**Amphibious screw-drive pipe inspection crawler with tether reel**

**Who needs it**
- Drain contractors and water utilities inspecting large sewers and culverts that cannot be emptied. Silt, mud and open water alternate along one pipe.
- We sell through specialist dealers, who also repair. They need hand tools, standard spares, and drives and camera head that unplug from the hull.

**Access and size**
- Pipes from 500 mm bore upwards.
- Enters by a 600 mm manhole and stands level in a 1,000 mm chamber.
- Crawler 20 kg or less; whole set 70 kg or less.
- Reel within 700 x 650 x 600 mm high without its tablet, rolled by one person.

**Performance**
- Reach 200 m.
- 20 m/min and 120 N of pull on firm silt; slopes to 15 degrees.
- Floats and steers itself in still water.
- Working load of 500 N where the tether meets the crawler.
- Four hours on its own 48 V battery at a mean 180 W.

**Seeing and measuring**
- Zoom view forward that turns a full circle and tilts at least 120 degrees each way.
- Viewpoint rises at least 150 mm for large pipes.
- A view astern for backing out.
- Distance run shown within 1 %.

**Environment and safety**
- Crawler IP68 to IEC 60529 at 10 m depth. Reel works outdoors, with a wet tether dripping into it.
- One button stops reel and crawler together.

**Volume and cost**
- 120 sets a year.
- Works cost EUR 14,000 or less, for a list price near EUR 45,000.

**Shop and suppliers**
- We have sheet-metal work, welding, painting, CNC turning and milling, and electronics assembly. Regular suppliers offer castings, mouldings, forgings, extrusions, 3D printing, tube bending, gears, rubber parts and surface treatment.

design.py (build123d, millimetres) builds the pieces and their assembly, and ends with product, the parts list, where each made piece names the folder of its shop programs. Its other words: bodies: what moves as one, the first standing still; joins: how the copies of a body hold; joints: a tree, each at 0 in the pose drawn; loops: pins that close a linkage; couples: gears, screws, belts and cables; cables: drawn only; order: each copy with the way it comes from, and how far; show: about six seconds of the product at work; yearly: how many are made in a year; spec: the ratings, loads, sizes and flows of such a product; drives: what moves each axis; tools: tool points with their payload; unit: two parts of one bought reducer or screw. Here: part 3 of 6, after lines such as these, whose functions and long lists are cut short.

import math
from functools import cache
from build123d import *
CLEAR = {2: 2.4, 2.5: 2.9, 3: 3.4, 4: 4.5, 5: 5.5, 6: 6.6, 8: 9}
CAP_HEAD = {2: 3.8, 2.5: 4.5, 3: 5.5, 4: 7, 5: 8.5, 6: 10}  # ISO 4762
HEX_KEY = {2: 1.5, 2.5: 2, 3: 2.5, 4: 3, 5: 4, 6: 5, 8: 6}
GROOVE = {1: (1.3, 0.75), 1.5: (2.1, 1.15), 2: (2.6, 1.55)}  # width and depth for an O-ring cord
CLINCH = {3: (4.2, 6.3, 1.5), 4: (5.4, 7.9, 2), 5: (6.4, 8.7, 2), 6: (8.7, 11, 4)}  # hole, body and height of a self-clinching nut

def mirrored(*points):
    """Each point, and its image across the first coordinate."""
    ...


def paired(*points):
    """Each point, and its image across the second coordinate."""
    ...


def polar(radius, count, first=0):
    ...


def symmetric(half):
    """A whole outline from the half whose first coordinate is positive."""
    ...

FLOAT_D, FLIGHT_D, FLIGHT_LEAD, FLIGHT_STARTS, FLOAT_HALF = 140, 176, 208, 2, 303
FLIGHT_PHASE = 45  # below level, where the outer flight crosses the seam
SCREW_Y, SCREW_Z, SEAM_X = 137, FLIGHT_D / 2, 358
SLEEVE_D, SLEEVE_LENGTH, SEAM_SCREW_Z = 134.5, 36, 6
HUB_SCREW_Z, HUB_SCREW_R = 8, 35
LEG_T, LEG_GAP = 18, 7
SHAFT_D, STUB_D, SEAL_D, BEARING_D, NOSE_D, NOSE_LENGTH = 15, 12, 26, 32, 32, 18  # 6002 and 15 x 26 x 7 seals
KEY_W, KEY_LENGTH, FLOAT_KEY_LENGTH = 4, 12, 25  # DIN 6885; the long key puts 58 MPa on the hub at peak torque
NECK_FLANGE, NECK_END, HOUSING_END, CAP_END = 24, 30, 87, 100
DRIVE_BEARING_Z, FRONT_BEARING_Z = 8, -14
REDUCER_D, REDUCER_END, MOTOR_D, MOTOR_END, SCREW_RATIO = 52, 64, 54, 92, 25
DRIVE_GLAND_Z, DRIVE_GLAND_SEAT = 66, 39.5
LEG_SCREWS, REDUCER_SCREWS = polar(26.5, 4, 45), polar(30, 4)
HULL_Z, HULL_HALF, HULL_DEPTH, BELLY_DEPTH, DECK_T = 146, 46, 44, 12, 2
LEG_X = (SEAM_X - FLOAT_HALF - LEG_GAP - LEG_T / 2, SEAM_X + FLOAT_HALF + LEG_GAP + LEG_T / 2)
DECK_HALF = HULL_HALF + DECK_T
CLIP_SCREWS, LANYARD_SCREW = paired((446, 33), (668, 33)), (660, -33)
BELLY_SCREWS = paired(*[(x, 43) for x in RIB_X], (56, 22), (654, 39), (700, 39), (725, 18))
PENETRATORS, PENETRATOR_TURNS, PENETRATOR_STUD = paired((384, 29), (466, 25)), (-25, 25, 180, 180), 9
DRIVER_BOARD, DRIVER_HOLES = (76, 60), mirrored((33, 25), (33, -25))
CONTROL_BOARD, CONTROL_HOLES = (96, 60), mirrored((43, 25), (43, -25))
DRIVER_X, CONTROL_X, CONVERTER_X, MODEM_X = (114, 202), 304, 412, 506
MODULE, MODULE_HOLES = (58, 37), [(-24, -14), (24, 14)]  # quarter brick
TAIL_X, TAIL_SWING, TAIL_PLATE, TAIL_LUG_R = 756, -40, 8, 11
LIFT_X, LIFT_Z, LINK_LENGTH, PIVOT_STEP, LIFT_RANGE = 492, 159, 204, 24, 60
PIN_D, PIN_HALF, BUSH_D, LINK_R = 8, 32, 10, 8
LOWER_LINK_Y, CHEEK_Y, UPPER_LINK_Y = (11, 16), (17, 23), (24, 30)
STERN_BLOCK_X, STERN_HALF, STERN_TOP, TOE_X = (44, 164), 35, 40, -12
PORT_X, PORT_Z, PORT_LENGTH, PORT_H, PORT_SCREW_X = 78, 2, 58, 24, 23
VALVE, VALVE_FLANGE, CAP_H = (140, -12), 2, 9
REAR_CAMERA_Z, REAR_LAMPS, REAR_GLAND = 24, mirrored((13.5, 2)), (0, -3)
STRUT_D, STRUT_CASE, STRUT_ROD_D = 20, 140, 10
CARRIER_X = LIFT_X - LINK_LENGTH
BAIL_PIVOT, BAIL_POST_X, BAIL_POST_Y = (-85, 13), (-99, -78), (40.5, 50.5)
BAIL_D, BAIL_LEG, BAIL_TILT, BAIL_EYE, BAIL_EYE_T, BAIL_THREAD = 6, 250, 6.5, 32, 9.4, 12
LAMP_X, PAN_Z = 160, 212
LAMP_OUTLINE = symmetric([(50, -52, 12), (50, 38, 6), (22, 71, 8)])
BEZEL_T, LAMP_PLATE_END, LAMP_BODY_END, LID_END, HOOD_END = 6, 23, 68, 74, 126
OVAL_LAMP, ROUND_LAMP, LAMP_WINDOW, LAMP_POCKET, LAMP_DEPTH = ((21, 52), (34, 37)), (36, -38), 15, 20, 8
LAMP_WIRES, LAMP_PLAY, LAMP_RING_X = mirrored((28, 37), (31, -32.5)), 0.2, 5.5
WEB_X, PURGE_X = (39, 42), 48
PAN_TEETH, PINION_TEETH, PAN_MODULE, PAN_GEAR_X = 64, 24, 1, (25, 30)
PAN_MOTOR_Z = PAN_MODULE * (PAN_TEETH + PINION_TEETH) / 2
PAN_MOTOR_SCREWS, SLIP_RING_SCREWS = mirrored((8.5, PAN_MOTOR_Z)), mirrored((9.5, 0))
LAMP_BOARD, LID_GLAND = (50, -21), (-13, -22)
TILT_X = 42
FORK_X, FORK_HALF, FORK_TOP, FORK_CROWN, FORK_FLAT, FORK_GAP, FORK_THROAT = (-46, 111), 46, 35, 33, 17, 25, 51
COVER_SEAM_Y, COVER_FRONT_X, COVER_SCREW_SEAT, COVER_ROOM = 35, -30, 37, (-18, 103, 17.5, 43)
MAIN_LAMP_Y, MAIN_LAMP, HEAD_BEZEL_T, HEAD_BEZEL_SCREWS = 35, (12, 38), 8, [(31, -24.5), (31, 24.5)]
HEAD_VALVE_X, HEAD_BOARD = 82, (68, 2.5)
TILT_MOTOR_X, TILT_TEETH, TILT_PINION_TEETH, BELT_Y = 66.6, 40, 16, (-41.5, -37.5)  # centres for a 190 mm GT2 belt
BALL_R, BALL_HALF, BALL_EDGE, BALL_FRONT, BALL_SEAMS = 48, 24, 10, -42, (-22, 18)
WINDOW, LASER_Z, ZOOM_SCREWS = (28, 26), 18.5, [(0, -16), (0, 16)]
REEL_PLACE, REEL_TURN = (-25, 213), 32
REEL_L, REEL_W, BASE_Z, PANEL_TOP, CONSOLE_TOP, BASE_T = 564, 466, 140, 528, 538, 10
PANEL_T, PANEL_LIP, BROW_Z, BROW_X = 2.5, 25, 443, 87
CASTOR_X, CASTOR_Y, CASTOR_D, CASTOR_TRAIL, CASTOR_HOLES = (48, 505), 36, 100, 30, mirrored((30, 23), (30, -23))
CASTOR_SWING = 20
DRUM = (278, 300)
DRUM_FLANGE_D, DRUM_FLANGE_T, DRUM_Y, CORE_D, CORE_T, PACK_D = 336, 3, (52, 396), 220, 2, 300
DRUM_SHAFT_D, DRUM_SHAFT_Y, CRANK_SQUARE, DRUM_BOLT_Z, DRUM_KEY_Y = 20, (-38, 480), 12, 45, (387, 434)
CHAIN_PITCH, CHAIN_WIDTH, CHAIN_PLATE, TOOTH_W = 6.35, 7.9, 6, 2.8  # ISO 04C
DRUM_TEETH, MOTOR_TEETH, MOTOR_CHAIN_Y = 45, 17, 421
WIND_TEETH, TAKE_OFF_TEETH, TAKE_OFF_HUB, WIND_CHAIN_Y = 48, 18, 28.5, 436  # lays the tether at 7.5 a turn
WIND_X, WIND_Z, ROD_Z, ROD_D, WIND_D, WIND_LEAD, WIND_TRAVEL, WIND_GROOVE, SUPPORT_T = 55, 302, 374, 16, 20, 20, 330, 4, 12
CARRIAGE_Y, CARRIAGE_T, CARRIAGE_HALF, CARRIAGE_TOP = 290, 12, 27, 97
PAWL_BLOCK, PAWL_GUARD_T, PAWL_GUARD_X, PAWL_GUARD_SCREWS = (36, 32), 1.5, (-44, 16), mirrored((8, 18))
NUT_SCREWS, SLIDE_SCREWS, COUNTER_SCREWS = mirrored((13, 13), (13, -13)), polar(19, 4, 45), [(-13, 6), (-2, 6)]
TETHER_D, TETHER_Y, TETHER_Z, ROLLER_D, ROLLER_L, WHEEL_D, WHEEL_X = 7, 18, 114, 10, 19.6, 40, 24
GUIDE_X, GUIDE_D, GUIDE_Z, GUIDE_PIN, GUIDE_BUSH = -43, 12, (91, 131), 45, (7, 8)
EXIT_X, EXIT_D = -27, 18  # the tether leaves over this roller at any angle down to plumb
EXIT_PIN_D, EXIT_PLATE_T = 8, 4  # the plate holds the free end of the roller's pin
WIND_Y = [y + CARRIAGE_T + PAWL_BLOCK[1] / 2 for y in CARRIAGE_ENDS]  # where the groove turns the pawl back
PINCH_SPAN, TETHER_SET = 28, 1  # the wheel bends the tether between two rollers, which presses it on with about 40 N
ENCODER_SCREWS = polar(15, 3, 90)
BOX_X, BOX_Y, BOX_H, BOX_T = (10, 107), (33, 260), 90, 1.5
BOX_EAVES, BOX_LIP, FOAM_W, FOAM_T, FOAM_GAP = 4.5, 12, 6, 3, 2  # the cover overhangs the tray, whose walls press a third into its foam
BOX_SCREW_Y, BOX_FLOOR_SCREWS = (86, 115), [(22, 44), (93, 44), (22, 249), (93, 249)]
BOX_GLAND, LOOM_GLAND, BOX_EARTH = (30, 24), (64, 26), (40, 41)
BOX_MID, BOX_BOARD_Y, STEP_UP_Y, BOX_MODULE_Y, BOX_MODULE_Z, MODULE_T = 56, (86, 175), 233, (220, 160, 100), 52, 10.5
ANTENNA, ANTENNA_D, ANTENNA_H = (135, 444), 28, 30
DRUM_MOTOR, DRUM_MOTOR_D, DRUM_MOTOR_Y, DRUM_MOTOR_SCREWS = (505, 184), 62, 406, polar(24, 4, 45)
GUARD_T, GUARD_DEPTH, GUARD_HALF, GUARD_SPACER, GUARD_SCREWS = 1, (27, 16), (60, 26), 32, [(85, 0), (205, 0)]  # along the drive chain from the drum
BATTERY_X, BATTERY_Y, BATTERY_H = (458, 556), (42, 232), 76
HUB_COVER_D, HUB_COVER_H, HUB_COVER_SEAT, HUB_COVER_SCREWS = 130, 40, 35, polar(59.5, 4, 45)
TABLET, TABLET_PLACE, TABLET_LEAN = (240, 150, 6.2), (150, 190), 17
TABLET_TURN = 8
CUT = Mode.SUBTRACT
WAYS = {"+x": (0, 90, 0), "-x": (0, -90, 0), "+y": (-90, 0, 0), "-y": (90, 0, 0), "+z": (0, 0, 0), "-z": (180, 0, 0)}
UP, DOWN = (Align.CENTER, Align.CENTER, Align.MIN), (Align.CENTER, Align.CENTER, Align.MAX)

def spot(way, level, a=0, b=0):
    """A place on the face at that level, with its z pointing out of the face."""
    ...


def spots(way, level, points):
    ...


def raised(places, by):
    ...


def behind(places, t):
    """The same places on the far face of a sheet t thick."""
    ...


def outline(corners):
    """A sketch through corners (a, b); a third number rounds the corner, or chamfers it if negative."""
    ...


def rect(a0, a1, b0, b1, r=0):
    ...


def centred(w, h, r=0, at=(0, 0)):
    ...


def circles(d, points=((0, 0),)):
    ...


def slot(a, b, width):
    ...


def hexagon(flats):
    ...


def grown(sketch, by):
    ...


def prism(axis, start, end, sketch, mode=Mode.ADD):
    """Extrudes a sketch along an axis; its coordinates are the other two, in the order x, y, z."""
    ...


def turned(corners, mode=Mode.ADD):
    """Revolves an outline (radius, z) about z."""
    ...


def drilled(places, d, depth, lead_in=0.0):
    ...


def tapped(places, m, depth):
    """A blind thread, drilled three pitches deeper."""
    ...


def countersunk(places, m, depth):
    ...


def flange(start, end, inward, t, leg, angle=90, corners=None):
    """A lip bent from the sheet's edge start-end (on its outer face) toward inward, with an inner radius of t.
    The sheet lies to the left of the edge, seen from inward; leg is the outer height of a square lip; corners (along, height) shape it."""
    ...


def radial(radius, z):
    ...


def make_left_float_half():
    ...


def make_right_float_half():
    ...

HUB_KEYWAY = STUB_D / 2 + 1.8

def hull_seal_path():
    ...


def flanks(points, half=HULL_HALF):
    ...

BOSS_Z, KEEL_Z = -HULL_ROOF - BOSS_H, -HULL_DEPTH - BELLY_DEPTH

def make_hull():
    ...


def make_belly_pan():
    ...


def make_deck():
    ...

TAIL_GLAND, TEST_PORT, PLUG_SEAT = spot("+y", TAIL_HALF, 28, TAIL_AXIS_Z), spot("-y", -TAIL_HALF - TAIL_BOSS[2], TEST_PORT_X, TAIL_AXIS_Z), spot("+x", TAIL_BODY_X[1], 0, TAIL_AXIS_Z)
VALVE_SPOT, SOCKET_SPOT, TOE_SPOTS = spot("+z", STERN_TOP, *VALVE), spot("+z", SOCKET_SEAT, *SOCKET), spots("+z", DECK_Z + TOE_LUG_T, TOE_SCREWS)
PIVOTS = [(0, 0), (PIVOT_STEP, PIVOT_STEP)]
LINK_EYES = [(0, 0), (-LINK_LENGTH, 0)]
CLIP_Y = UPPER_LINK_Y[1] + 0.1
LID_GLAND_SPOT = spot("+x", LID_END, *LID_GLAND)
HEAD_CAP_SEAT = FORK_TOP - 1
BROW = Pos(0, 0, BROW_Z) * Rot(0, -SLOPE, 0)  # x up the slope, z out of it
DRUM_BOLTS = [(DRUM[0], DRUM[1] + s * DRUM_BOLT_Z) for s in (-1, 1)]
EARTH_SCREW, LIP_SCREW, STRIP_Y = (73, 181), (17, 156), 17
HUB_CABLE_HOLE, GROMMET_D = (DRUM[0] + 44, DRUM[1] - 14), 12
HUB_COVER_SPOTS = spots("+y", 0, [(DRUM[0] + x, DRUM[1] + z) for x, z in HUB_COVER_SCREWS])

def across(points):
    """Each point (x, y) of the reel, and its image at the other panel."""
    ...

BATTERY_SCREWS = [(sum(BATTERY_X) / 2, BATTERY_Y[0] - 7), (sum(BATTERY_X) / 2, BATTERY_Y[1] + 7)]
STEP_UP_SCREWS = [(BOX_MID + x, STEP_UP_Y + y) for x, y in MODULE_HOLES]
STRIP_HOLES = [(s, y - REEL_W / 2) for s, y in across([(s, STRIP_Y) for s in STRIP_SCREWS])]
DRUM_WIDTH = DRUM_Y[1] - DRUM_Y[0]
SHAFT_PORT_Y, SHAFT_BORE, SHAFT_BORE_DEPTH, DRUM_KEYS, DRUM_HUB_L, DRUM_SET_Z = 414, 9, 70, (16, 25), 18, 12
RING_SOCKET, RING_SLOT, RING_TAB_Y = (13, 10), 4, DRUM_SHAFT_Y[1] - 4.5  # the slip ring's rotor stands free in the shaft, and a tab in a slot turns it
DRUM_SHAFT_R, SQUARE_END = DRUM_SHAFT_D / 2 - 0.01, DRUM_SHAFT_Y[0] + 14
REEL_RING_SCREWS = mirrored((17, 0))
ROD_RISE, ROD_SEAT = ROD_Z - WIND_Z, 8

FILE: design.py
def make_carriage():
    with BuildPart() as p:
        prism("y", 0, CARRIAGE_T, outline(symmetric([(22, -22, 8), (22, 50), (CARRIAGE_HALF, 60), (CARRIAGE_HALF, CARRIAGE_TOP, -9)])))
        drilled([spot("-y", 0)], WIND_D + 4, CARRIAGE_T)
        drilled([spot("-y", 0, 0, ROD_RISE)], 28, CARRIAGE_T, 0.4)
        drilled(spots("-y", 0, NUT_SCREWS), CLEAR[4], CARRIAGE_T)
        drilled(spots("-y", 0, [(x, ROD_RISE + z) for x, z in SLIDE_SCREWS]), 4, CARRIAGE_T)
        tapped(spots("+z", CARRIAGE_TOP, COUNTER_SCREWS), 4, 7)
    return p.part


def make_pawl_guard():
    """Keeps what drips from the tether off the pawl."""
    (front, back), far = PAWL_GUARD_X, PAWL_BLOCK[1] - 2 * PAWL_GUARD_T
    with BuildPart() as p:
        prism("z", 0, PAWL_GUARD_T, outline([(front, 1, 3), (back, 1, 3), (back, far), (front, far)]))
        flange((back, far, 0), (front, far, 0), (0, 0, 1), PAWL_GUARD_T, 0, corners=[(back - front, 9, 2), (0, 16, 2)])
        drilled(spots("+z", PAWL_GUARD_T, PAWL_GUARD_SCREWS), CLEAR[3], PAWL_GUARD_T)
    return p.part


COUNTER_FLOOR, COUNTER_CHEEK, COUNTER_WIDTH = CARRIAGE_TOP + 6, 8, 34
CHIN_Z, GUIDE_ARM_Z = (GUIDE_Z[0] - 6, GUIDE_Z[0]), (GUIDE_Z[1], GUIDE_Z[0] + GUIDE_PIN - 0.2)
WHEEL_Z, PINCH_Z, EXIT_Z = TETHER_Z + (TETHER_D + WHEEL_D) / 2 - TETHER_SET, TETHER_Z - (TETHER_D + ROLLER_D) / 2, TETHER_Z - (TETHER_D + EXIT_D) / 2
ROLLER_SPOTS, EXIT_SPOT = spots("+y", COUNTER_CHEEK, [(WHEEL_X + s * PINCH_SPAN / 2, PINCH_Z) for s in (-1, 1)]), spot("+y", COUNTER_CHEEK, EXIT_X, EXIT_Z)
GUIDE_SPOTS = spots("+z", GUIDE_Z[0], [(GUIDE_X, TETHER_Y + s * (TETHER_D + GUIDE_D + 0.4) / 2) for s in (-1, 1)])
ENCODER_SPOTS = spots("+y", COUNTER_CHEEK, [(WHEEL_X + x, WHEEL_Z + z) for x, z in ENCODER_SCREWS])
EXIT_SEAT = COUNTER_CHEEK + ROLLER_L + 0.4
EXIT_PLATE_SPOTS = spots("+y", EXIT_SEAT, [(EXIT_X - 3, sum(z) / 2) for z in (CHIN_Z, GUIDE_ARM_Z)])


def make_counter_frame():
    nose, post, cheek, top = GUIDE_X - 7, (EXIT_X - 6, EXIT_X + 6), (WHEEL_X - 19, WHEEL_X + 22), WHEEL_Z + 23
    side = [(nose + 6, CHIN_Z[0]), (-CARRIAGE_HALF, CHIN_Z[0]), (-CARRIAGE_HALF, CARRIAGE_TOP, 7.5), (cheek[1], CARRIAGE_TOP, 6), (cheek[1], top, 10), (cheek[0], top, 10), (cheek[0], GUIDE_ARM_Z[1], 7.5),
            (nose + 6, GUIDE_ARM_Z[1]), (nose + 6, GUIDE_Z[1]), (post[0], GUIDE_Z[1], 5.2), (post[0], GUIDE_Z[0], 5.2), (nose + 6, GUIDE_Z[0])]
    with BuildPart() as p:
        prism("y", 0, COUNTER_CHEEK, outline(side))
        prism("y", 2, COUNTER_CHEEK, rect(post[1], cheek[0], COUNTER_FLOOR, top + 9, 3.2), CUT)  # the way to the foot's screws
        prism("z", CARRIAGE_TOP, COUNTER_FLOOR, rect(EXIT_X + EXIT_D / 2 + 1, cheek[0] - 4, 0, CARRIAGE_T))
        for z, back in ((CHIN_Z, -CARRIAGE_HALF), (GUIDE_ARM_Z, post[1])):  # chin and arm hold the upright rollers at both ends
            prism("z", *z, outline([(nose, 0, 3), (back, 0), (back, COUNTER_WIDTH), (nose, COUNTER_WIDTH, 3)]))
        prism("z", *CHIN_Z, slot((nose - 9, TETHER_Y), (EXIT_X - (EXIT_D + TETHER_D) / 2, TETHER_Y), TETHER_D + 2), CUT)  # a hanging tether meets only rollers
        drilled(ROLLER_SPOTS, 4, COUNTER_CHEEK)
        drilled([EXIT_SPOT], EXIT_PIN_D - 0.02, COUNTER_CHEEK)  # the pin is pressed in
        prism("y", EXIT_SEAT, COUNTER_WIDTH + 1, rect(post[0] - 1, post[1] + 1, CHIN_Z[0] - 1, GUIDE_ARM_Z[1] + 1), CUT)  # seat of the exit plate
        tapped(EXIT_PLATE_SPOTS, 2.5, 7)
        drilled(GUIDE_SPOTS, 4, CHIN_Z[1] - CHIN_Z[0])
        drilled(raised(GUIDE_SPOTS, GUIDE_PIN), 5.1, GUIDE_ARM_Z[1] - GUIDE_ARM_Z[0] + 0.2)
        drilled(spots("+z", COUNTER_FLOOR, COUNTER_SCREWS), CLEAR[4], COUNTER_FLOOR - CARRIAGE_TOP)
        drilled([spot("-y", 0, WHEEL_X, WHEEL_Z)], 20, COUNTER_CHEEK)
        countersunk(ENCODER_SPOTS, 3, COUNTER_CHEEK)
    return p.part


def make_exit_plate():
    """Holds the free end of the exit roller's pin, and keeps the roller on it."""
    top = EXIT_SEAT + EXIT_PLATE_T
    with BuildPart() as p:
        prism("y", EXIT_SEAT, top, rect(EXIT_X - 6, EXIT_X + 10, CHIN_Z[0], GUIDE_ARM_Z[1] + 1, 2))
        drilled([spot("+y", top, EXIT_X, EXIT_Z)], EXIT_PIN_D + 0.02, EXIT_PLATE_T)
        drilled(raised(EXIT_PLATE_SPOTS, EXIT_PLATE_T), CLEAR[2.5], EXIT_PLATE_T)
    return p.part


def roller(bore, d, length):
    return [(bore / 2, 0), (d / 2, 0, -0.5), (d / 2, length, -0.5), (bore / 2, length)]


GUIDE_L = GUIDE_Z[1] - GUIDE_Z[0] - 0.4
ROLLER, EXIT_ROLLER, GUIDE_ROLLER = roller(5.1, ROLLER_D, ROLLER_L), roller(8.1, EXIT_D, ROLLER_L), roller(GUIDE_BUSH[0], GUIDE_D, GUIDE_L)
COUNT_WHEEL = [(3, -6, -0.3), (WHEEL_D / 2, -6, -0.8), (WHEEL_D / 2, 6, -0.8), (8, 6), (8, 14, -0.4), (3, 14, -0.3)]


def make_roller():
    with BuildPart() as p:
        turned(ROLLER)
    return p.part


def make_exit_roller():
    with BuildPart() as p:
        turned(EXIT_ROLLER)
    return p.part


def make_guide_roller():
    with BuildPart() as p:
        turned(GUIDE_ROLLER)
    return p.part


def make_measuring_wheel():
    with BuildPart() as p:
        turned(COUNT_WHEEL)
        drilled([spot("-x", -8, 0, 10)], 4, 6)
    return p.part


# ---------------------------------------------------------------- electrical box; z from the base plate
BOX_BACK = BOX_X[1] - BOX_EAVES
BOX_SCREWS = [(y, 9) for y in BOX_SCREW_Y]
BOX_BOARDS = [Pos(BOX_MID, y, 8) * Rot(0, 0, 90) for y in BOX_BOARD_Y]
BOX_POSTS = [(BOX_MID - b, y + a) for y, mounts in zip(BOX_BOARD_Y, (CONTROL_HOLES, DRIVER_HOLES)) for a, b in mounts]
STEP_UP = Pos(BOX_MID, STEP_UP_Y, BOX_T)  # screwed through the floor into the base plate, on thermal paste; those faces are masked from paint
BOX_MODULES = spots("-x", BOX_BACK - BOX_T, [(y, BOX_MODULE_Z) for y in BOX_MODULE_Y])
BOX_MODULE_SPOTS = [m * Pos(*c) for m in BOX_MODULES for c in MODULE_HOLES]
BOX_EARTH_SPOT = spot("-y", BOX_Y[0], *BOX_EARTH)
BOX_NUT_SPOTS = [*spots("-x", BOX_X[0] + BOX_T, BOX_SCREWS), BOX_EARTH_SPOT, *BOX_MODULE_SPOTS]
BOX_GLAND_SPOT, LOOM_GLAND_SPOT = spots("+y", BOX_Y[1], [BOX_GLAND, LOOM_GLAND])

def make_box_tray():
    """Its open corners are filled with seam sealant"""
    t, up, top = BOX_T, (0, 0, 1), BOX_H - BOX_T - FOAM_GAP
    x0, x1, y0, y1 = BOX_X[0] + 3 * t, BOX_BACK - 2 * t, BOX_Y[0] + 2 * t, BOX_Y[1] - 2 * t
    reach = x0 + 1 - (BOX_X[0] + t + FOAM_GAP)
    wall = lambda length, first, last: [(length, 5), (length + last, 17), (length + last, top, 2), (-first, top, 2), (-first, 17), (0, 5)]
    with BuildPart() as p:
        prism("z", 0, t, rect(x0, x1, y0, y1))
        flange((x0, y1 - 1, 0), (x0, y0 + 1, 0), up, t, 15)
        flange((x1, y0 + 1, 0), (x1, y1 - 1, 0), up, t, 0, corners=wall(y1 - y0 - 2, 2.2, 2.2))
        flange((x0 + 1, y0, 0), (x1 - 1, y0, 0), up, t, 0, corners=wall(x1 - x0 - 2, reach, 2.2))
        flange((x1 - 1, y1, 0), (x0 + 1, y1, 0), up, t, 0, corners=wall(x1 - x0 - 2, 2.2, reach))
        drilled(spots("-z", 0, BOX_FLOOR_SCREWS), CLEAR[4], t)
        drilled(spots("-z", 0, STEP_UP_SCREWS), CLEAR[3], t)
        drilled(spots("-z", 0, BOX_POSTS), 4.2, t)
        drilled(BOX_NUT_SPOTS, CLINCH[3][0], t)
        drilled([BOX_GLAND_SPOT], 20.4, t)
        drilled([LOOM_GLAND_SPOT], 25.4, t)
    return p.part


COVER_Y = (BOX_Y[0] - BOX_EAVES + 2 * BOX_T, BOX_Y[1] + BOX_EAVES - 2 * BOX_T)


def make_box_cover():
    """Its three short lips shed drips outside the tray: lifted over them, it comes out to the front under the level wind."""
    t, down, (y0, y1) = BOX_T, (0, 0, -1), COVER_Y
    x0, x1 = BOX_X[0] + 2 * t, BOX_X[1] - 2 * t
    with BuildPart() as p:
        prism("z", BOX_H - t, BOX_H, rect(x0, x1, y0, y1))
        flange((x0, y0 + 1, BOX_H), (x0, y1 - 1, BOX_H), down, t, BOX_H - 0.5)
        flange((x1, y1 - 1, BOX_H), (x1, y0 + 1, BOX_H), down, t, BOX_LIP)
        flange((x1 - 1, y0, BOX_H), (x0 + 1, y0, BOX_H), down, t, BOX_LIP)
        flange((x0 + 1, y1, BOX_H), (x1 - 1, y1, BOX_H), down, t, BOX_LIP)
        drilled(spots("-x", BOX_X[0], BOX_SCREWS), CLEAR[3], t)
    return p.part


# ---------------------------------------------------------------- bought parts
def lathed(corners):
    with BuildPart() as p:
        turned(corners)
    return p.part


def ring(bore, d, z0, z1):
    return lathed([(bore / 2, z0), (d / 2, z0), (d / 2, z1), (bore / 2, z1)])


def socket_head(corners, m, top, depth):
    with BuildPart() as p:
        turned(corners)
        prism("z", top - depth, top, hexagon(m), CUT)
    return p.part


def shank(m, length):
    return [(0, -length), (m / 2, -length, -0.12 * m)]


@cache
def cap_screw(m, length):
    return socket_head([*shank(m, length), (m / 2, 0), (CAP_HEAD[m] / 2, 0), (CAP_HEAD[m] / 2, m, -0.1 * m), (0, m)], HEX_KEY[m], m, 0.55 * m)


@cache
def button_screw(m, length):
    r, h = (5.25 if m == 6 else 0.95 * m), 0.55 * m
    return socket_head([*shank(m, length), (m / 2, 0), (r, 0), (r, 0.15 * h), (0.9 * r, 0.4 * h), (0.7 * r, 0.75 * h), (0.45 * r, h), (0, h)], {2.5: 1.5, 3: 2, 4: 2.5, 5: 3, 6: 4}[m], h, 0.6 * h)


@cache
def sunk_screw(m, length):
    return socket_head([*shank(m, length), (m / 2, -0.62 * m), (1.12 * m, 0), (0, 0)], {2: 1.3, 3: 2, 4: 2.5}[m], 0, 0.44 * m)


@cache
def set_screw(m, length):
    return socket_head([*shank(m, length), (m / 2, 0), (0, 0)], m / 2, 0, 0.45 * length)


def shoulder_screw(d, length, m, thread, head_d, head_h):
    """The origin is where the shoulder bears."""
    return socket_head([*shank(m, thread), (m / 2, 0), (d / 2 - 0.02, 0), (d / 2 - 0.02, length), (head_d / 2, length), (head_d / 2, length + head_h, -0.5), (0, length + head_h)], d / 2, length + head_h, head_h / 2)


def nut(m, flats, height, dome=0):
    with BuildPart() as p:
        prism("z", 0, height, hexagon(flats))
        if dome:
            turned([(0, height), (0.473 * flats, height), (0.473 * flats, dome, 0.46 * flats), (0, dome)])
        drilled([spot("-z", 0)], m, 0.6 * dome or height)
    return p.part


def clinch_nut(m):
    hole, body, height = CLINCH[m]
    return lathed([(m / 2, -0.9), (hole / 2, -0.9), (hole / 2, 0), (body / 2, 0), (body / 2, height), (m / 2, height)])


def hex_bolt(m, length, flats, head):
    with BuildPart() as p:
        turned([*shank(m, length), (m / 2, 0), (0, 0)])
        prism("z", 0, head, hexagon(flats))
    return p.part


def bearing(bore, d, width):
    """Inner and outer ring."""
    split = bore + 0.32 * (d - bore)
    return ring(bore, split, 0, width), ring(split + 0.6, d, 0, width)


def lip_seal(shaft, d, width):
    r, rim = shaft / 2, d / 2 + 0.1  # its rubber rim is 0.2 over its bore
    return lathed([(rim, 0), (rim, width), (r + 0.8, width), (r - 0.1, width / 2), (r + 0.8, 0)])


def link_bush():
    """Drawn 0.06 over its reamed eye."""
    return lathed([(4.02, -5), (BUSH_D / 2 + 0.03, -5), (BUSH_D / 2 + 0.03, 0), (7, 0), (7, 0.9), (4.02, 0.9)])


def circlip(bore, d, t):
    with BuildPart() as p:
        prism("z", 0, t, circles(d) - circles(bore) - rect(0, d, -1.5, 1.5))
    return p.part


def e_clip():
    with BuildPart() as p:
        prism("z", 0, 0.7, circles(12) - circles(6) - rect(0, 12, -2.6, 2.6))
    return p.part


def key(width, length):
    with BuildPart() as p:
        prism("x", 0, width, slot((0, (width - length) / 2), (0, (length - width) / 2), width))
    return p.part


def o_ring(bore, cord):
    with BuildPart() as p:
        Torus((bore + cord) / 2, cord / 2)
    return p.part


def cord_seal(path, cord):
    """A spliced O-ring that lies in its groove under z = 0; its section is drawn square"""
    r, middle = cord / 2, cord / 2 - GROOVE[cord][1]
    with BuildPart() as p:
        prism("z", middle - r, middle + r, grown(path, 0.78 * r) - grown(path, -0.78 * r))
    return p.part


def stud_groove(m):
    """Room for an O-ring round a threaded stud, in the face that bears on the wall."""
    cord = 1 if m < 12 else 1.5
    prism("z", 0, 0.75 * cord, circles(m + 2.5 * cord) - circles(m), CUT)


def gland(m, flats, d, stub, height, bore):
    with BuildPart() as p:
        turned([(0, -stub), (m / 2, -stub), (m / 2, 0), (0.4 * flats, 0), (0.4 * flats, 5), (d / 2, 5), (d / 2, height, 0.25 * d), (0, height)])
        prism("z", 0, 3, hexagon(flats))
        drilled([spot("+z", height)], bore, height + stub)
        stud_groove(m)
    return p.part


ELBOW_Z, ELBOW_REACH = 13, 15


def elbow():
    """A bulkhead socket, M10 x 1, and its right-angle plug, whose outlet points to +x; drawn as one"""
    with BuildPart() as p:
        turned([(0, -PENETRATOR_STUD), (5, -PENETRATOR_STUD), (5, 0), (7, 0), (7, ELBOW_Z + 6, -1.5), (0, ELBOW_Z + 6)])
        prism("x", 0, ELBOW_REACH - 5, circles(10, [(0, ELBOW_Z)]))
        prism("x", ELBOW_REACH - 6, ELBOW_REACH, Pos(0, ELBOW_Z) * hexagon(10))
        drilled([spot("+x", ELBOW_REACH, 0, ELBOW_Z)], 6.4, 8)
        drilled([spot("-z", -PENETRATOR_STUD)], 6.4, PENETRATOR_STUD + 4)
        stud_groove(10)
    return p.part


CLIP_REACH, CLIP_Z = 9.5, 4.5


def p_clip():
    with BuildPart() as p:
        prism("x", -5, 5, circles(2 * CLIP_Z, [(CLIP_REACH, CLIP_Z)]) + rect(-4.5, CLIP_REACH - 1, 0, 2) - circles(6.6, [(CLIP_REACH, CLIP_Z)]))
        drilled([spot("+z", 2)], CLEAR[3], 2)
    return p.part


def module():
    with BuildPart() as p:
        prism("z", 0, MODULE_T, centred(*MODULE, 2))
        drilled(spots("+z", MODULE_T, MODULE_HOLES), CLEAR[3], MODULE_T)
    return p.part


def bulkhead_optic(m, d, stub, height):
    """A sealed lamp or camera that screws into a wall."""
    with BuildPart() as p:
        turned([(0, -stub), (m / 2, -stub), (m / 2, 0), (d / 2, 0), (d / 2, height, -0.8), (d / 2 - 2, height), (d / 2 - 2.5, height - 1), (0, height - 1)])
        stud_groove(m)
    return p.part


def domed(m, stub, d, height, rim):
    """A cap or an antenna on a threaded stud."""
    return lathed([(0, -stub), (m / 2, -stub), (m / 2, 0), (d / 2, 0), (d / 2, height, rim), (0, height)])


def box_seal():
    """Foam tape in the cover, over the edges of the tray's three walls."""
    front, roof, (y0, y1) = BOX_X[0] + BOX_T, BOX_H - BOX_T, COVER_Y
    back = BOX_X[1] - 2 * BOX_T
    corner = outline([(front, 18), (front + FOAM_T, 18), (front + FOAM_T, roof - FOAM_T), (back, roof - FOAM_T), (back, roof), (front, roof, BOX_T)])
    with BuildPart() as p:
        prism("y", y0, y0 + FOAM_W, corner)
        prism("y", y1 - FOAM_W, y1, corner)
        prism("z", roof - FOAM_T, roof, rect(back - FOAM_W, back, y0, y1))
    return p.part


def fill_valve():
    """Takes dry gas to 80 mbar over the air; in the hull the control board reads a falling pressure as a leak."""
    with BuildPart() as p:
        turned([(0, -10), (4.5, -10), (4.5, -6), (6, -6), (6, 0), (8.5, 0), (8.5, VALVE_FLANGE), (4, VALVE_FLANGE), (4, -5.5), (1, -5.5), (1, -4.6), (0, -4.6)])
        stud_groove(12)
    return p.part


def grommet(wall):
    """A push-in grommet; its barb leads."""
    r = GROMMET_D / 2
    return lathed([(r - 2.5, -2), (r - 0.4, -2), (r + 0.6, 0), (r, 0), (r, wall), (r + 1.5, wall), (r + 1.5, wall + 1.5, 1), (r - 2.5, wall + 1.5)])


def slab(axis, start, end, sketch):
    with BuildPart() as p:
        prism(axis, start, end, sketch)
    return p.part


def lamp_ring(pocket):
    """The O-ring that seals a lamp in its pocket; its section is drawn square"""
    depth = GROOVE[1.5][1]
    return slab("x", LAMP_RING_X - 0.58, LAMP_RING_X + 0.58, grown(pocket, 1.5 - depth) - grown(pocket, -depth))


def lamp_module(pocket, lenses, d):
    width, depth = GROOVE[1.5]
    with BuildPart() as p:
        prism("x", 0, LAMP_DEPTH, grown(pocket, -LAMP_PLAY))
        prism("x", LAMP_RING_X - width / 2, LAMP_RING_X + width / 2, pocket - grown(pocket, -depth), CUT)
        for y, z in lenses:
            with Locations(spot("-x", 0, y, z)):
                Cone(d / 4, d / 2, 2.5, align=DOWN, mode=CUT)
    return p.part


def reducer_case():
    with BuildPart() as p:
        turned([(11.5, NECK_END - 4), (BEARING_D / 2 - 0.02, NECK_END - 4), (BEARING_D / 2 - 0.02, NECK_END), (33, NECK_END), (33, NECK_END + 4), (REDUCER_D / 2, NECK_END + 4), (REDUCER_D / 2, REDUCER_END),
                (6, REDUCER_END), (6, REDUCER_END - 3), (21, REDUCER_END - 3), (21, NECK_END + 8), (11.5, NECK_END + 8)])
        drilled(spots("+z", NECK_END + 4, REDUCER_SCREWS), CLEAR[3], 4)
    return p.part


def reducer_carrier():
    with BuildPart() as p:
        turned([(STUB_D / 2, NECK_END - 1), (11.45, NECK_END - 1), (11.45, NECK_END + 8.1), (20.5, NECK_END + 8.1), (20.5, REDUCER_END - 3.1), (4.5, REDUCER_END - 3.1), (4.5, REDUCER_END - 13), (0, REDUCER_END - 13), (0, NECK_END + 14), (STUB_D / 2, NECK_END + 14)])
        prism("z", NECK_END - 1, NECK_END + 14, rect(0, HUB_KEYWAY, -KEY_W / 2, KEY_W / 2), CUT)
    return p.part


def screw_stator():
    return lathed([(4.05, REDUCER_END), (MOTOR_D / 2, REDUCER_END), (MOTOR_D / 2, REDUCER_END + 6), (9, REDUCER_END + 6), (9, REDUCER_END + 9), (22.5, REDUCER_END + 9), (22.5, MOTOR_END - 5), (9, MOTOR_END - 5), (9, MOTOR_END - 3.1), (4.05, MOTOR_END - 3.1)])


def screw_rotor():
    return lathed([(0, REDUCER_END - 12), (4, REDUCER_END - 12), (4, MOTOR_END - 3), (23, MOTOR_END - 3), (23, REDUCER_END + 7), (MOTOR_D / 2, REDUCER_END + 7), (MOTOR_D / 2, MOTOR_END, -1), (0, MOTOR_END)])


def gearmotor(d, length, shaft, mounts, m, depth):
    """The case, behind z = 0."""
    with BuildPart() as p:
        turned([(0, -length), (d / 2 - 0.5, -length, -1), (d / 2 - 0.5, -0.4 * length), (d / 2, -0.4 * length), (d / 2, 0), (shaft / 2 + 0.03, 0), (shaft / 2 + 0.03, -5), (shaft / 2 + 1.05, -5), (shaft / 2 + 1.05, -8.1), (0, -8.1)])
        drilled(spots("+z", 0, mounts), m, depth)
    return p.part


def output_shaft(d, length, flat):
    with BuildPart() as p:
        turned([(0, -8.05), (d / 2 + 1, -8.05), (d / 2 + 1, -5.05), (d / 2, -5.05), (d / 2, length, -0.3), (0, length)])
        prism("z", 2.5, length, rect(-d, flat - d / 2, -d, d), CUT)
    return p.part


def encoder_case():
    with BuildPart() as p:
        add(gearmotor(38, 36, 6, [(x, -z) for x, z in ENCODER_SCREWS], 3, 6))
        turned([(3.03, 0), (9.98, 0), (9.98, 5), (3.03, 5)])
    return p.part


def reel_ring_stator():
    top = HUB_COVER_H - 4
    with BuildPart() as p:
        turned([(4.55, 17), (11, 17), (11, top - 6), (22, top - 6), (22, top), (0, top), (0, 30), (5.55, 30), (5.55, 20), (4.55, 20)])
        drilled(spots("+z", top, REEL_RING_SCREWS), 3, 6)
    return p.part


def reel_ring_rotor():
    with BuildPart() as p:
        turned([(0, 6), (4.5, 6), (4.5, 20.05), (5.5, 20.05), (5.5, 29.95), (0, 29.95)])
        prism("x", 0, DRUM_SHAFT_D / 2 - 0.5, centred(RING_SLOT - 0.06, 4, at=(0, RING_TAB_Y - REEL_W + 1)))
    return p.part


def belt_loop(r0, r1, distance, by):
    """The outline round two wheels, at the origin and at x = distance."""
    s = (r0 - r1) / distance
    c, a, b = math.sqrt(1 - s * s), r0 + by, r1 + by
    with BuildSketch(mode=Mode.PRIVATE) as loop:
        with BuildLine():
            ThreePointArc((a * s, a * c), (-a, 0), (a * s, -a * c))
            Line((a * s, -a * c), (distance + b * s, -b * c))
            ThreePointArc((distance + b * s, -b * c), (distance + b, 0), (distance + b * s, b * c))
            Line((distance + b * s, b * c), (a * s, a * c))
        make_face()
    return loop.sketch


def pulley(teeth, bore, flat, z0, z1, rim=1.2):
    """rim is the height of the outer flange; the large pulley has none, so that the belt slides on."""
    r, (a, b) = teeth / math.pi, (-BELT_Y[1] - 0.2, -BELT_Y[0] + 0.2)
    with BuildPart() as p:
        turned([(0, z0), (r + 1.2, z0), (r + 1.2, a), (r, a), *[(r, b), (r + rim, b)] * bool(rim), (r + rim, z1), (0, z1)])
        prism("z", a, b, circles(1.1, polar(r, teeth)), CUT)
        prism("z", z0, z1, circles(bore + 0.04) & rect(flat - bore / 2 - 0.02, bore, -bore, bore), CUT)
    return p.part


SPROCKET_SET_Z, INSERT_SET_Z = 7.5, 12.5


def tip_radius(teeth):
    return 1.04 * teeth * CHAIN_PITCH / (2 * math.pi)


def sprocket(teeth, bore, hub, keyway=0.0, flat=0.0):
    with BuildPart() as p:
        prism("z", 0, TOOTH_W, circles(2 * tip_radius(teeth)) - circles(4.2, polar(tip_radius(teeth) - 0.3, teeth)))
        prism("z", TOOTH_W, 12, circles(hub))
        prism("z", 0, 12, circles(bore) & rect(flat - bore / 2, bore, -bore, bore) if flat else circles(bore), CUT)
        if keyway:
            prism("z", 0, 12, rect(0, keyway, -3, 3), CUT)
        drilled([spot("-x", -hub / 2, 0, SPROCKET_SET_Z)], 4, hub / 2)
    return p.part


def chain(teeth0, teeth1, distance):
    """Its links are drawn as one band"""
    loop = lambda by: belt_loop(*[CHAIN_PITCH / 2 / math.sin(math.pi / teeth) for teeth in (teeth0, teeth1)], distance, by)
    line, side = loop(0).faces()[0].outer_wire(), (CHAIN_WIDTH - TOOTH_W) / 2
    links = round(line.length / CHAIN_PITCH)
    pins = circles(2, [tuple(line.position_at(k / links))[:2] for k in range(links)])
    plates = loop(CHAIN_PLATE / 2) - loop(-CHAIN_PLATE / 2)
    with BuildPart() as p:
        prism("z", -0.2, TOOTH_W + 0.2, loop(CHAIN_PLATE / 2) - belt_loop(tip_radius(teeth0), tip_radius(teeth1), distance, 0))
        prism("z", -side, -0.2, plates - pins)
        prism("z", TOOTH_W + 0.2, TOOTH_W + side, plates)
    return p.part


STRUT_LENGTH = math.hypot(LINK_LENGTH - PIVOT_STEP, PIVOT_STEP)


def strut_case():
    with BuildPart() as p:
        prism("x", 7, STRUT_CASE, circles(STRUT_D))
        prism("y", 0.2 - LOWER_LINK_Y[0], LOWER_LINK_Y[0] - 0.2, slot((0, 0), (8, 0), 15))
        drilled([spot("+y", 15)], PIN_D + 0.04, 30)
        drilled([spot("+x", STRUT_CASE)], STRUT_ROD_D + 0.06, 3)
        drilled([spot("+x", STRUT_CASE - 3)], STRUT_ROD_D + 4.1, 44)
    return p.part


def strut_rod():
    with BuildPart() as p:
        prism("x", STRUT_CASE - 46, STRUT_LENGTH - 5, circles(STRUT_ROD_D))
        prism("x", STRUT_CASE - 46, STRUT_CASE - 39, circles(STRUT_ROD_D + 4))
        prism("y", -LOWER_LINK_Y[1], LOWER_LINK_Y[1], circles(14, [(STRUT_LENGTH, 0)]))
        drilled([spot("+y", 20, STRUT_LENGTH)], BUSH_D, 40)
    return p.part


def capsule_stator():
    with BuildPart() as p:
        turned([(3.05, 0), (3.05, -20), (2.05, -20), (2.05, -22), (6.25, -22), (6.25, 0), (12.5, 0), (12.5, 2), (0, 2), (0, 0)])
        drilled(spots("+z", 2, [(0, y) for y, _ in SLIP_RING_SCREWS]), CLEAR[2.5], 2)
    return p.part


def zoom_block():
    x1 = BALL_SEAMS[1] - 3
    with BuildPart() as p:
        prism("x", -26, x1, centred(22, 38, 2))
        prism("x", BALL_FRONT + 5, -26, circles(19))
        drilled([spot("-x", BALL_FRONT + 5)], 15, 1.5)
        drilled(spots("+x", x1, ZOOM_SCREWS), 2, 6)
    return p.part


def tether_plug():
    """Socket and plug, whose moulding holds the tether's Kevlar, drawn as one"""
    with BuildPart() as p:
        turned([(0, -9), (10, -9), (10, 0), (14, 0), (14, 3), (12, 3), (12, 5), (14, 5), (14, 13, -1), (8, 13), (6, 17), (0, 17)])
        drilled([spot("+z", 17)], TETHER_D + 0.4, 10)
        stud_groove(20)
    return p.part


def flange_bearing():
    with BuildPart() as p:
        prism("z", -14, 0, outline([(36, 0, 30), (0, DRUM_BOLT_Z + 21, 11), (-36, 0, 30), (0, -DRUM_BOLT_Z - 21, 11)]))
        turned([(0, -1), (32, -1), (32, 7, -1), (26, 7), (25, 5), (22, 5), (22, 8), (0, 8)])
        turned([(0, -15), (14.6, -15), (14.6, -7.1), (17.1, -7.1), (17.1, 1.1), (14.6, 1.1), (14.6, 9), (0, 9)], CUT)
        drilled(spots("+z", 0, paired((0, DRUM_BOLT_Z))), CLEAR[8], 14)
    return p.part


def bearing_insert():
    with BuildPart() as p:
        turned([(10, -12), (14.5, -12), (14.5, -7), (17, -7), (17, 1), (14.5, 1), (14.5, 16.5, -0.8), (10, 16.5)])
        drilled([spot("-x", -14.5, 0, INSERT_SET_Z)], 4, 10)
    return p.part


def wound_tether():
    """Six layers, the inner end hitched round a tie; drawn as one solid"""
    turns, r = 45, PACK_D / 2 - TETHER_D / 2
    step = (DRUM_WIDTH - 1) / turns
    with BuildPart() as p:
        with BuildSketch(Plane.XZ):
            with BuildLine():
                Polyline((r, DRUM_WIDTH - 0.5), (CORE_D / 2, DRUM_WIDTH - 0.5), (CORE_D / 2, 0.5), (r, 0.5))
                for k in range(turns):
                    ThreePointArc((r, 0.5 + k * step), (r + TETHER_D / 2 - 0.5, 0.5 + (k + 0.5) * step), (r, 0.5 + (k + 1) * step))
            make_face()
        revolve(axis=Axis.Z)
    return p.part


def reversing_screw():
    r, inner, seat = WIND_D / 2, PANEL_T + SUPPORT_T, 6
    steps = [(0, inner - 8), (seat, inner - 8, -0.5), (seat, inner), (7.5, inner), (7.5, inner + 1), (r, inner + 1, -0.5)]
    turns = range(0, 131, 13)
    land = [Solid.make_loft([(Rot(0, 0, way * t) * (Plane.XZ * centred(3, WIND_LEAD * (1 - t / 180) - WIND_GROOVE, 0, (r - 1.5, 0)))).wires()[0] for t in turns]) for way in (-1, 1)]
    diamond = land[0].fuse(land[1])  # what the right- and left-hand grooves leave standing
    first, last = WIND_Y[0] - WIND_GROOVE / 2, WIND_Y[1] + WIND_GROOVE / 2
    with BuildPart() as p:
        turned([*steps, (r, first), (r - 2.5, first), (r - 2.5, last), (r, last), *[(c[0], REEL_W - c[1], *c[2:]) for c in reversed(steps)]])
        with Locations(*[Pos(0, 0, WIND_Y[0] + (k + 1) * WIND_LEAD / 2) * Rot(0, 0, 180 * k + 20) for k in range(2 * WIND_TRAVEL // WIND_LEAD - 1)]):
            add(diamond)
        prism("z", WIND_CHAIN_Y, REEL_W - inner - 1, rect(-r, 1.5 - r, -r, r), CUT)
    return p.part


PAWL_GUARD_SPOTS = spots("+z", PAWL_BLOCK[0] / 2, PAWL_GUARD_SCREWS)


def pawl_block():
    """The pawl stands at half its length."""
    side, length = PAWL_BLOCK
    with BuildPart() as p:
        prism("y", 0, length, centred(side, side, 2))
        prism("x", -side / 2 - 8, -side / 2, centred(26, 30, 3, (length / 2, 0)))
        drilled([spot("-x", -side / 2 - 8, length / 2, 0)], 14, 5)
        drilled([spot("-y", 0)], WIND_D + 0.08, length)
        drilled(spots("-y", 0, NUT_SCREWS), 4, 11)
        drilled(PAWL_GUARD_SPOTS, 3, 6)
    return p.part


def linear_bearing():
    with BuildPart() as p:
        prism("y", -6, 0, centred(37, 37, 5))
        prism("y", 0, 31, circles(28))
        drilled([spot("-y", -6)], ROD_D + 0.04, 37)
        drilled(spots("-y", -6, SLIDE_SCREWS), CLEAR[4], 6)
    return p.part


CASTOR_TOP = BASE_Z - BASE_T


def castor_plate():
    with BuildPart() as p:
        prism("z", CASTOR_TOP - 3, CASTOR_TOP, centred(76, 62, 6))
        drilled(spots("+z", CASTOR_TOP, CASTOR_HOLES), CLEAR[6], 3)
    return p.part


def castor_legs(trail, top):
    r = CASTOR_D / 2
    for side in (-1, 1):
        prism("y", side * 19, side * 22, outline([(-22, top), (22, top), (trail + 13, r + 30, 20), (trail + 11, r - 12, 9), (trail - 11, r - 12, 9), (-22 + trail / 2, r + 34, 20)]))
        prism("y", side * 22, side * 29, Pos(trail, r) * hexagon(13))
    prism("y", -31, 29, circles(8, [(trail, r)]))


def fixed_castor():
    with BuildPart() as p:
        add(castor_plate())
        castor_legs(0, CASTOR_TOP - 3)
    return p.part


def swivel_plate():
    with BuildPart() as p:
        add(castor_plate())
        turned([(0, CASTOR_TOP - 3), (26, CASTOR_TOP - 3), (26, CASTOR_TOP - 10), (6, CASTOR_TOP - 10), (6, CASTOR_TOP - 15.1), (10, CASTOR_TOP - 15.1), (10, CASTOR_TOP - 18), (0, CASTOR_TOP - 18)])
    return p.part


def swivel_fork():
    with BuildPart() as p:
        prism("z", CASTOR_TOP - 15, CASTOR_TOP - 10.05, centred(44, 44) - circles(12.1))
        castor_legs(CASTOR_TRAIL, CASTOR_TOP - 15)
        prism("y", -5, 5, outline([(20, CASTOR_TOP - 15), (52, CASTOR_TOP - 23), (52, CASTOR_TOP - 20), (20, CASTOR_TOP - 12)]))  # brake lever and its pedal
        prism("z", CASTOR_TOP - 23, CASTOR_TOP - 20, rect(52, 72, -14, 14, 3))
    return p.part


def castor_hub():
    with BuildPart() as p:
        turned([(4.05, -18.8), (11, -18.8), (11, -9), (29, -9), (30, -14), (33, -14), (33, 14), (30, 14), (29, 9), (11, 9), (11, 18.8), (4.05, 18.8)])
        with PolarLocations(20, 6):
            Box(20, 2, 25)
    return p.part


def castor_tyre():
    return lathed([(33, -15), (CASTOR_D / 2, -15, 6), (CASTOR_D / 2, 15, 6), (33, 15)])


def panel_switch(head, ribs=0):
    """A 22 mm control with a weather hood, the outline of its head, and the ribs that a hand grips."""
    with BuildPart() as p:
        turned([(0, -42), (10, -42), (10, -10), (11, -10), (11, 0), (15, 0), (15, 4), *head])
        prism("z", 4, 12, (circles(32) - circles(28)) & rect(-2, 20, -20, 20))
        if ribs:
            prism("z", head[-1][1] - 11, head[-1][1], circles(2.4, polar(head[-2][0] + 0.4, ribs, 5)), CUT)
    return p.part


def battery():
    with BuildPart() as p:
        prism("z", 0, BATTERY_H, rect(*BATTERY_X, *BATTERY_Y, 6))
        prism("z", 0, 3, slot(*BATTERY_SCREWS, 18))
        prism("x", BATTERY_X[1], BATTERY_X[1] + 6, circles(20, [(BATTERY_Y[0] + 30, BATTERY_H / 2)]))  # capped charging socket
        drilled(spots("+z", 3, BATTERY_SCREWS), CLEAR[5], 3)
    return p.part


CASE_T, CASE_RIM = 12, 6
LEAN = Pos(0, 0, CASE_T * math.sin(math.radians(TABLET_LEAN))) * Rot(0, TABLET_LEAN, 0)


def tablet_case():
    w, h = TABLET[0] + 2 * CASE_RIM, TABLET[1] + 2 * CASE_RIM
    top = (LEAN * Pos(CASE_T, 0, h)).position
    with BuildPart() as p:
        with BuildPart(mode=Mode.PRIVATE) as shell:
            prism("x", 0, CASE_T, rect(-w / 2, w / 2, 0, h, 10))
            prism("x", 0, TABLET[2] + 1.5, centred(*TABLET[:2], 6, (0, h / 2)), CUT)
            for side in (-1, 1):  # notches for buttons and sockets, and for the lens and the light sensor
                prism("x", 0, TABLET[2], centred(60, 6, 2, (side * w / 5, h)) + centred(6, 90, 2, (side * w / 2, h / 2)), CUT)
                prism("x", 0, 1.5, centred(70, 5, 2, (0, (h + side * TABLET[1]) / 2)), CUT)
        add(LEAN * shell.part)
        prism("y", 3 - w / 2, w / 2 - 3, outline([(top.X - 6, top.Z - 8), (top.X - 4, top.Z + 6), (top.X + 2, top.Z + 6, 2), (top.X + 20, 0), (top.X + 17, 0), (top.X + 0.5, top.Z - 8)]))
    return p.part


# ---------------------------------------------------------------- where things stand
ALONG_X, ALONG_Y = Rot(*WAYS["+x"]), Rot(*WAYS["+y"])
FACING_BOW, FACING_STERN = [Plane(origin=(0, 0, 0), x_dir=(0, s, 0), z_dir=(s, 0, 0)).location for s in (-1, 1)]
SIDES = (-1, 1)  # left, right
HULL = Pos(0, 0, HULL_Z)
STERN = Pos(LIFT_X, 0, LIFT_Z)
CARRIER = Pos(CARRIER_X, 0, LIFT_Z)
ARM = STERN * Pos(PIVOT_STEP, 0, PIVOT_STEP)
STRUT = STERN * Rot(0, 180 + math.degrees(math.atan2(PIVOT_STEP, LINK_LENGTH - PIVOT_STEP)), 0)
BAIL = CARRIER * Pos(BAIL_PIVOT[0], 0, BAIL_PIVOT[1]) * Rot(0, -BAIL_TILT, 0)
LAMP = Pos(LAMP_X, 0, PAN_Z)
PAN = LAMP * ALONG_X
PINION = LAMP * Pos(0, 0, PAN_MOTOR_Z) * ALONG_X
MESHED = PINION * Rot(0, 0, 180 / PINION_TEETH)
HEAD = Pos(TILT_X, 0, PAN_Z)
HEAD_SIDES = [HEAD * Rot(180, 0, 0), HEAD]
TRUNNIONS = [HEAD * Rot(*WAYS["-y"]), HEAD * ALONG_Y]
TILT_MOTOR = HEAD * Pos(TILT_MOTOR_X, 0, 0) * Rot(*WAYS["-y"])
TAIL_PIVOT = HULL * Pos(TAIL_X, 0, DECK_T)
TAIL = TAIL_PIVOT * Rot(0, 0, TAIL_SWING)
FLOATS = [Pos(SEAM_X, s * SCREW_Y, SCREW_Z) * ALONG_X * Rot(0, 0, s * (90 - FLIGHT_PHASE)) for s in SIDES]
HALVES = [f * Rot(turn, 0, 0) for f in FLOATS for turn in (180, 0)]  # left front, left rear, right front, right rear
HUBS = [h * Pos(0, 0, FLOAT_HALF) * Rot(180, 0, 0) for h in HALVES]
FRONT_HUBS, REAR_HUBS = HUBS[::2], HUBS[1::2]
STUBS = [h * Pos(0, 0, -LEG_GAP) for h in FRONT_HUBS]
SHAFTS = [h * Pos(0, 0, -LEG_GAP) * Rot(180, 0, 0) for h in REAR_HUBS]
NOSES = [Pos(LEG_X[0] + LEG_T / 2, s * SCREW_Y, SCREW_Z) * ALONG_X for s in SIDES]
DRIVES = [Pos(LEG_X[1] - LEG_T / 2, s * SCREW_Y, SCREW_Z) * ALONG_X for s in SIDES]
FRONT_LEGS, REAR_LEGS = [[Pos(x, s * SCREW_Y, SCREW_Z) * Rot(0, 0, 90 - 90 * s) for s in SIDES] for x in LEG_X]
BRACKETS = [HULL * Pos(x, s * DECK_HALF, 0) * Rot(0, 0, 90 - 90 * s) for x in LEG_X for s in SIDES]
ELBOWS = [HULL * Pos(x, y, 0) * Rot(0, 0, turn) for (x, y), turn in zip(PENETRATORS, PENETRATOR_TURNS)]
CLIPS = [HULL * Pos(x, y, DECK_T) * Rot(0, 0, 180 * (y < 0)) for x, y in CLIP_SCREWS]
PINS = [f * Pos(x, 0, z) * ALONG_Y for f in (STERN, CARRIER) for x, z in PIVOTS]
LOWER_LINKS = [STERN * Pos(0, s * sum(LOWER_LINK_Y) / 2, 0) for s in SIDES]
UPPER_LINKS = [ARM * Pos(0, s * sum(UPPER_LINK_Y) / 2, 0) for s in SIDES]
HULL_BOARDS = [HULL * Pos(x, 0, BOSS_Z) * Rot(180, 0, 0) for x in (*DRIVER_X, CONTROL_X)]
HULL_MODULES = [HULL * Pos(x, 0, BOSS_Z) * Rot(180, 0, 0) for x in (CONVERTER_X, MODEM_X)]
SERVO_BOARDS = [LAMP * Pos(LAMP_BOARD[0], 0, LAMP_BOARD[1]) * ALONG_X * Rot(0, 0, 90), HEAD * Pos(HEAD_BOARD[0], COVER_SEAM_Y + 0.5, HEAD_BOARD[1]) * ALONG_Y]
CAP_SEATS = [STERN * VALVE_SPOT, HEAD * spot("+z", HEAD_CAP_SEAT, HEAD_VALVE_X)]
PURGE = LAMP * spot("+z", LAMP_OUTLINE[2][1] - 3, PURGE_X)
UPPER_LAMPS = [LAMP * Pos(BEZEL_T, s * (OVAL_LAMP[0][0] + OVAL_LAMP[1][0]) / 2, (OVAL_LAMP[0][1] + OVAL_LAMP[1][1]) / 2)
               * Rot(s * math.degrees(math.atan2(OVAL_LAMP[1][1] - OVAL_LAMP[0][1], OVAL_LAMP[1][0] - OVAL_LAMP[0][0])), 0, 0) for s in SIDES]
LOWER_LAMPS, MAIN_LAMPS = [LAMP * Pos(BEZEL_T, y, h) for y, h in mirrored(ROUND_LAMP)], [h * Pos(FORK_X[0], MAIN_LAMP_Y, 0) for h in HEAD_SIDES]
PORT = STERN * spot("-y", -STERN_HALF, PORT_X, PORT_Z)

REEL = Pos(*REEL_PLACE, 0) * Rot(0, 0, REEL_TURN)
REEL_MID = REEL * Pos(0, REEL_W / 2, 0)
BASE = REEL * Pos(0, 0, BASE_Z)
CONSOLE = REEL_MID * Pos(0, 0, CONSOLE_TOP)
DRUM_AXIS = REEL * Pos(DRUM[0], 0, DRUM[1]) * ALONG_Y
WIND = REEL * Pos(WIND_X, 0, WIND_Z)
WIND_AXIS = WIND * ALONG_Y
CARRIAGE = WIND * Pos(0, CARRIAGE_Y, 0)
PAWL = CARRIAGE * Pos(0, CARRIAGE_T, 0)
SUPPORTS = [WIND * Pos(0, PANEL_T, 0), WIND * Pos(0, REEL_W - PANEL_T, 0) * Rot(0, 0, 180)]
ENCODER = CARRIAGE * spot("+y", 0, WHEEL_X, WHEEL_Z)
MOTOR_AXIS = REEL * Pos(DRUM_MOTOR[0], 0, DRUM_MOTOR[1]) * ALONG_Y
DRUM_BEARINGS = [REEL * spot("-y", PANEL_T, *DRUM), REEL * spot("+y", REEL_W - PANEL_T, *DRUM)]
DRUM_HUBS = [DRUM_AXIS * Pos(0, 0, DRUM_Y[0]), DRUM_AXIS * Pos(0, 0, DRUM_Y[1]) * Rot(180, 0, 0)]
HUB_COVER_PLACE = DRUM_AXIS * Pos(0, 0, REEL_W)
CASTORS = [REEL * Pos(x, y, 0) for x, y in across([(x, CASTOR_Y) for x in CASTOR_X])]
SWIVELS = [c * Rot(0, 0, CASTOR_SWING) for c in CASTORS[2:]]
CASTOR_WHEELS = [c * spot("+y", 0, 0, CASTOR_D / 2) for c in CASTORS[:2]] + [c * spot("+y", 0, CASTOR_TRAIL, CASTOR_D / 2) for c in SWIVELS]
SPROCKETS = [DRUM_AXIS * Pos(0, 0, MOTOR_CHAIN_Y), DRUM_AXIS * Pos(0, 0, WIND_CHAIN_Y), WIND_AXIS * Pos(0, 0, WIND_CHAIN_Y), MOTOR_AXIS * Pos(0, 0, MOTOR_CHAIN_Y)]
FOLIO = REEL * Pos(*TABLET_PLACE, CONSOLE_TOP) * Rot(0, 0, TABLET_TURN)


def on(frames, places, lift=0):
    """Each place on each frame, raised by lift along its own z."""
    return [f * p for f in (frames if isinstance(frames, list) else [frames]) for p in raised(places, lift)]


def panels(points, out=0):
    """Places on the outer faces of the right and the left panel."""
    return on(REEL, spots("-y", 0, points) + spots("+y", REEL_W, points), out)


def chain_place(y, wheel):
    return DRUM_AXIS * Pos(0, 0, y) * Rot(0, 0, -math.degrees(math.atan2(wheel[1] - DRUM[1], wheel[0] - DRUM[0])))


GUARD = chain_place(REEL_W - PANEL_T - GUARD_SPACER, DRUM_MOTOR)
LEFT_PANEL, EARTH, LIP = REEL * Pos(0, REEL_W, 0), REEL * spot("-y", 0, *EARTH_SCREW), REEL * spot("-x", 0, *LIP_SCREW)
BROW_SPOTS = on(REEL_MID * BROW, spots("+z", 0, STRIP_HOLES))
PANEL_NUTS = behind([LIP, *BROW_SPOTS[::2], *BROW_SPOTS[1::2], *on(LEFT_PANEL, HUB_COVER_SPOTS)], PANEL_T)  # three in the right panel, six in the left
BOX_NUTS = behind(on(BASE, BOX_NUT_SPOTS), BOX_T)
SEAM_SCREWS, HUB_SCREWS = on(HALVES, radial(FLOAT_D / 2, SEAM_SCREW_Z)), on(HALVES, radial(HUB_SCREW_R, FLOAT_HALF - HUB_SCREW_Z))
PIN_CLIPS = on(PINS, [Pos(0, 0, -CLIP_Y - 0.72), Pos(0, 0, CLIP_Y + 0.02)])
DRUM_SET_SCREW = DRUM_HUBS[1] * spot("-x", -DRUM_SHAFT_R - 8, 0, DRUM_SET_Z)
SPROCKET_SCREWS = [s * spot("-x", -seat - 4, 0, SPROCKET_SET_Z) for s, seat in zip(SPROCKETS, (DRUM_SHAFT_R, DRUM_SHAFT_R, WIND_D / 2 - 1.5, 4.5))]
INSERT_SCREWS = on(DRUM_BEARINGS, [spot("-x", -DRUM_SHAFT_R - 4, 0, INSERT_SET_Z)])
ROLLERS, ANTENNA_SEAT = on(CARRIAGE, [*ROLLER_SPOTS, EXIT_SPOT, *GUIDE_SPOTS]), LEFT_PANEL * spot("+y", 0, *ANTENNA)

if __name__ == "__main__":
    z = lambda level: Pos(0, 0, level)
    left_half, right_half = make_left_float_half(), make_right_float_half()
    screw_rings, pan_rings, tilt_rings, wind_rings = bearing(15, 32, 9), bearing(25, 37, 7), bearing(12, 21, 5), bearing(12, 24, 6)
    screw_bearings = [d * z(DRIVE_BEARING_Z + 9 * k) for d in DRIVES for k in (0, 1)] + [n * z(FRONT_BEARING_Z) for n in NOSES]
    lower_bushes = [STERN * spot(way, s * LOWER_LINK_Y[1], x) for s, way in ((-1, "-y"), (1, "+y")) for x, _ in LINK_EYES]
    upper_bushes = [ARM * spot(way, s * UPPER_LINK_Y[0], x) for s, way in ((-1, "+y"), (1, "-y")) for x, _ in LINK_EYES]
    bail_seats = on(CARRIER, flanks([BAIL_PIVOT], BAIL_POST_Y[1]))
    wind_bearings = [s * spot("+y", SUPPORT_T - 6) for s in SUPPORTS]
    drum_bolts = panels(DRUM_BOLTS)
    glands = on(DRIVES, [spot("-x", -DRIVE_GLAND_SEAT, 0, DRIVE_GLAND_Z)]) + [STERN * spot("+x", STERN_BLOCK_X[1], *REAR_GLAND), TAIL * TAIL_GLAND, LAMP * LID_GLAND_SPOT]
    rear_camera = STERN * spot("+x", STERN_BLOCK_X[1], 0, REAR_CAMERA_Z)

    reach = math.dist(*OVAL_LAMP) / 2
    oval, round_pocket, upright = slot((-reach, 0), (reach, 0), LAMP_POCKET), circles(LAMP_POCKET + 1), centred(*MAIN_LAMP, 5.5)

    def many(shape, places):
        return [p * shape for p in places]

    assembly = Compound(children=[
        HULL * make_hull(),  # Hull-1
        HULL * make_belly_pan(),  # Belly pan-1
        HULL * z(-HULL_DEPTH) * cord_seal(hull_seal_path(), 2),  # Belly seal-1
        *many(button_screw(3, 20), on(HULL, spots("-z", KEEL_Z, BELLY_SCREWS))),  # Belly screw
        HULL * make_deck(),  # Deck-1
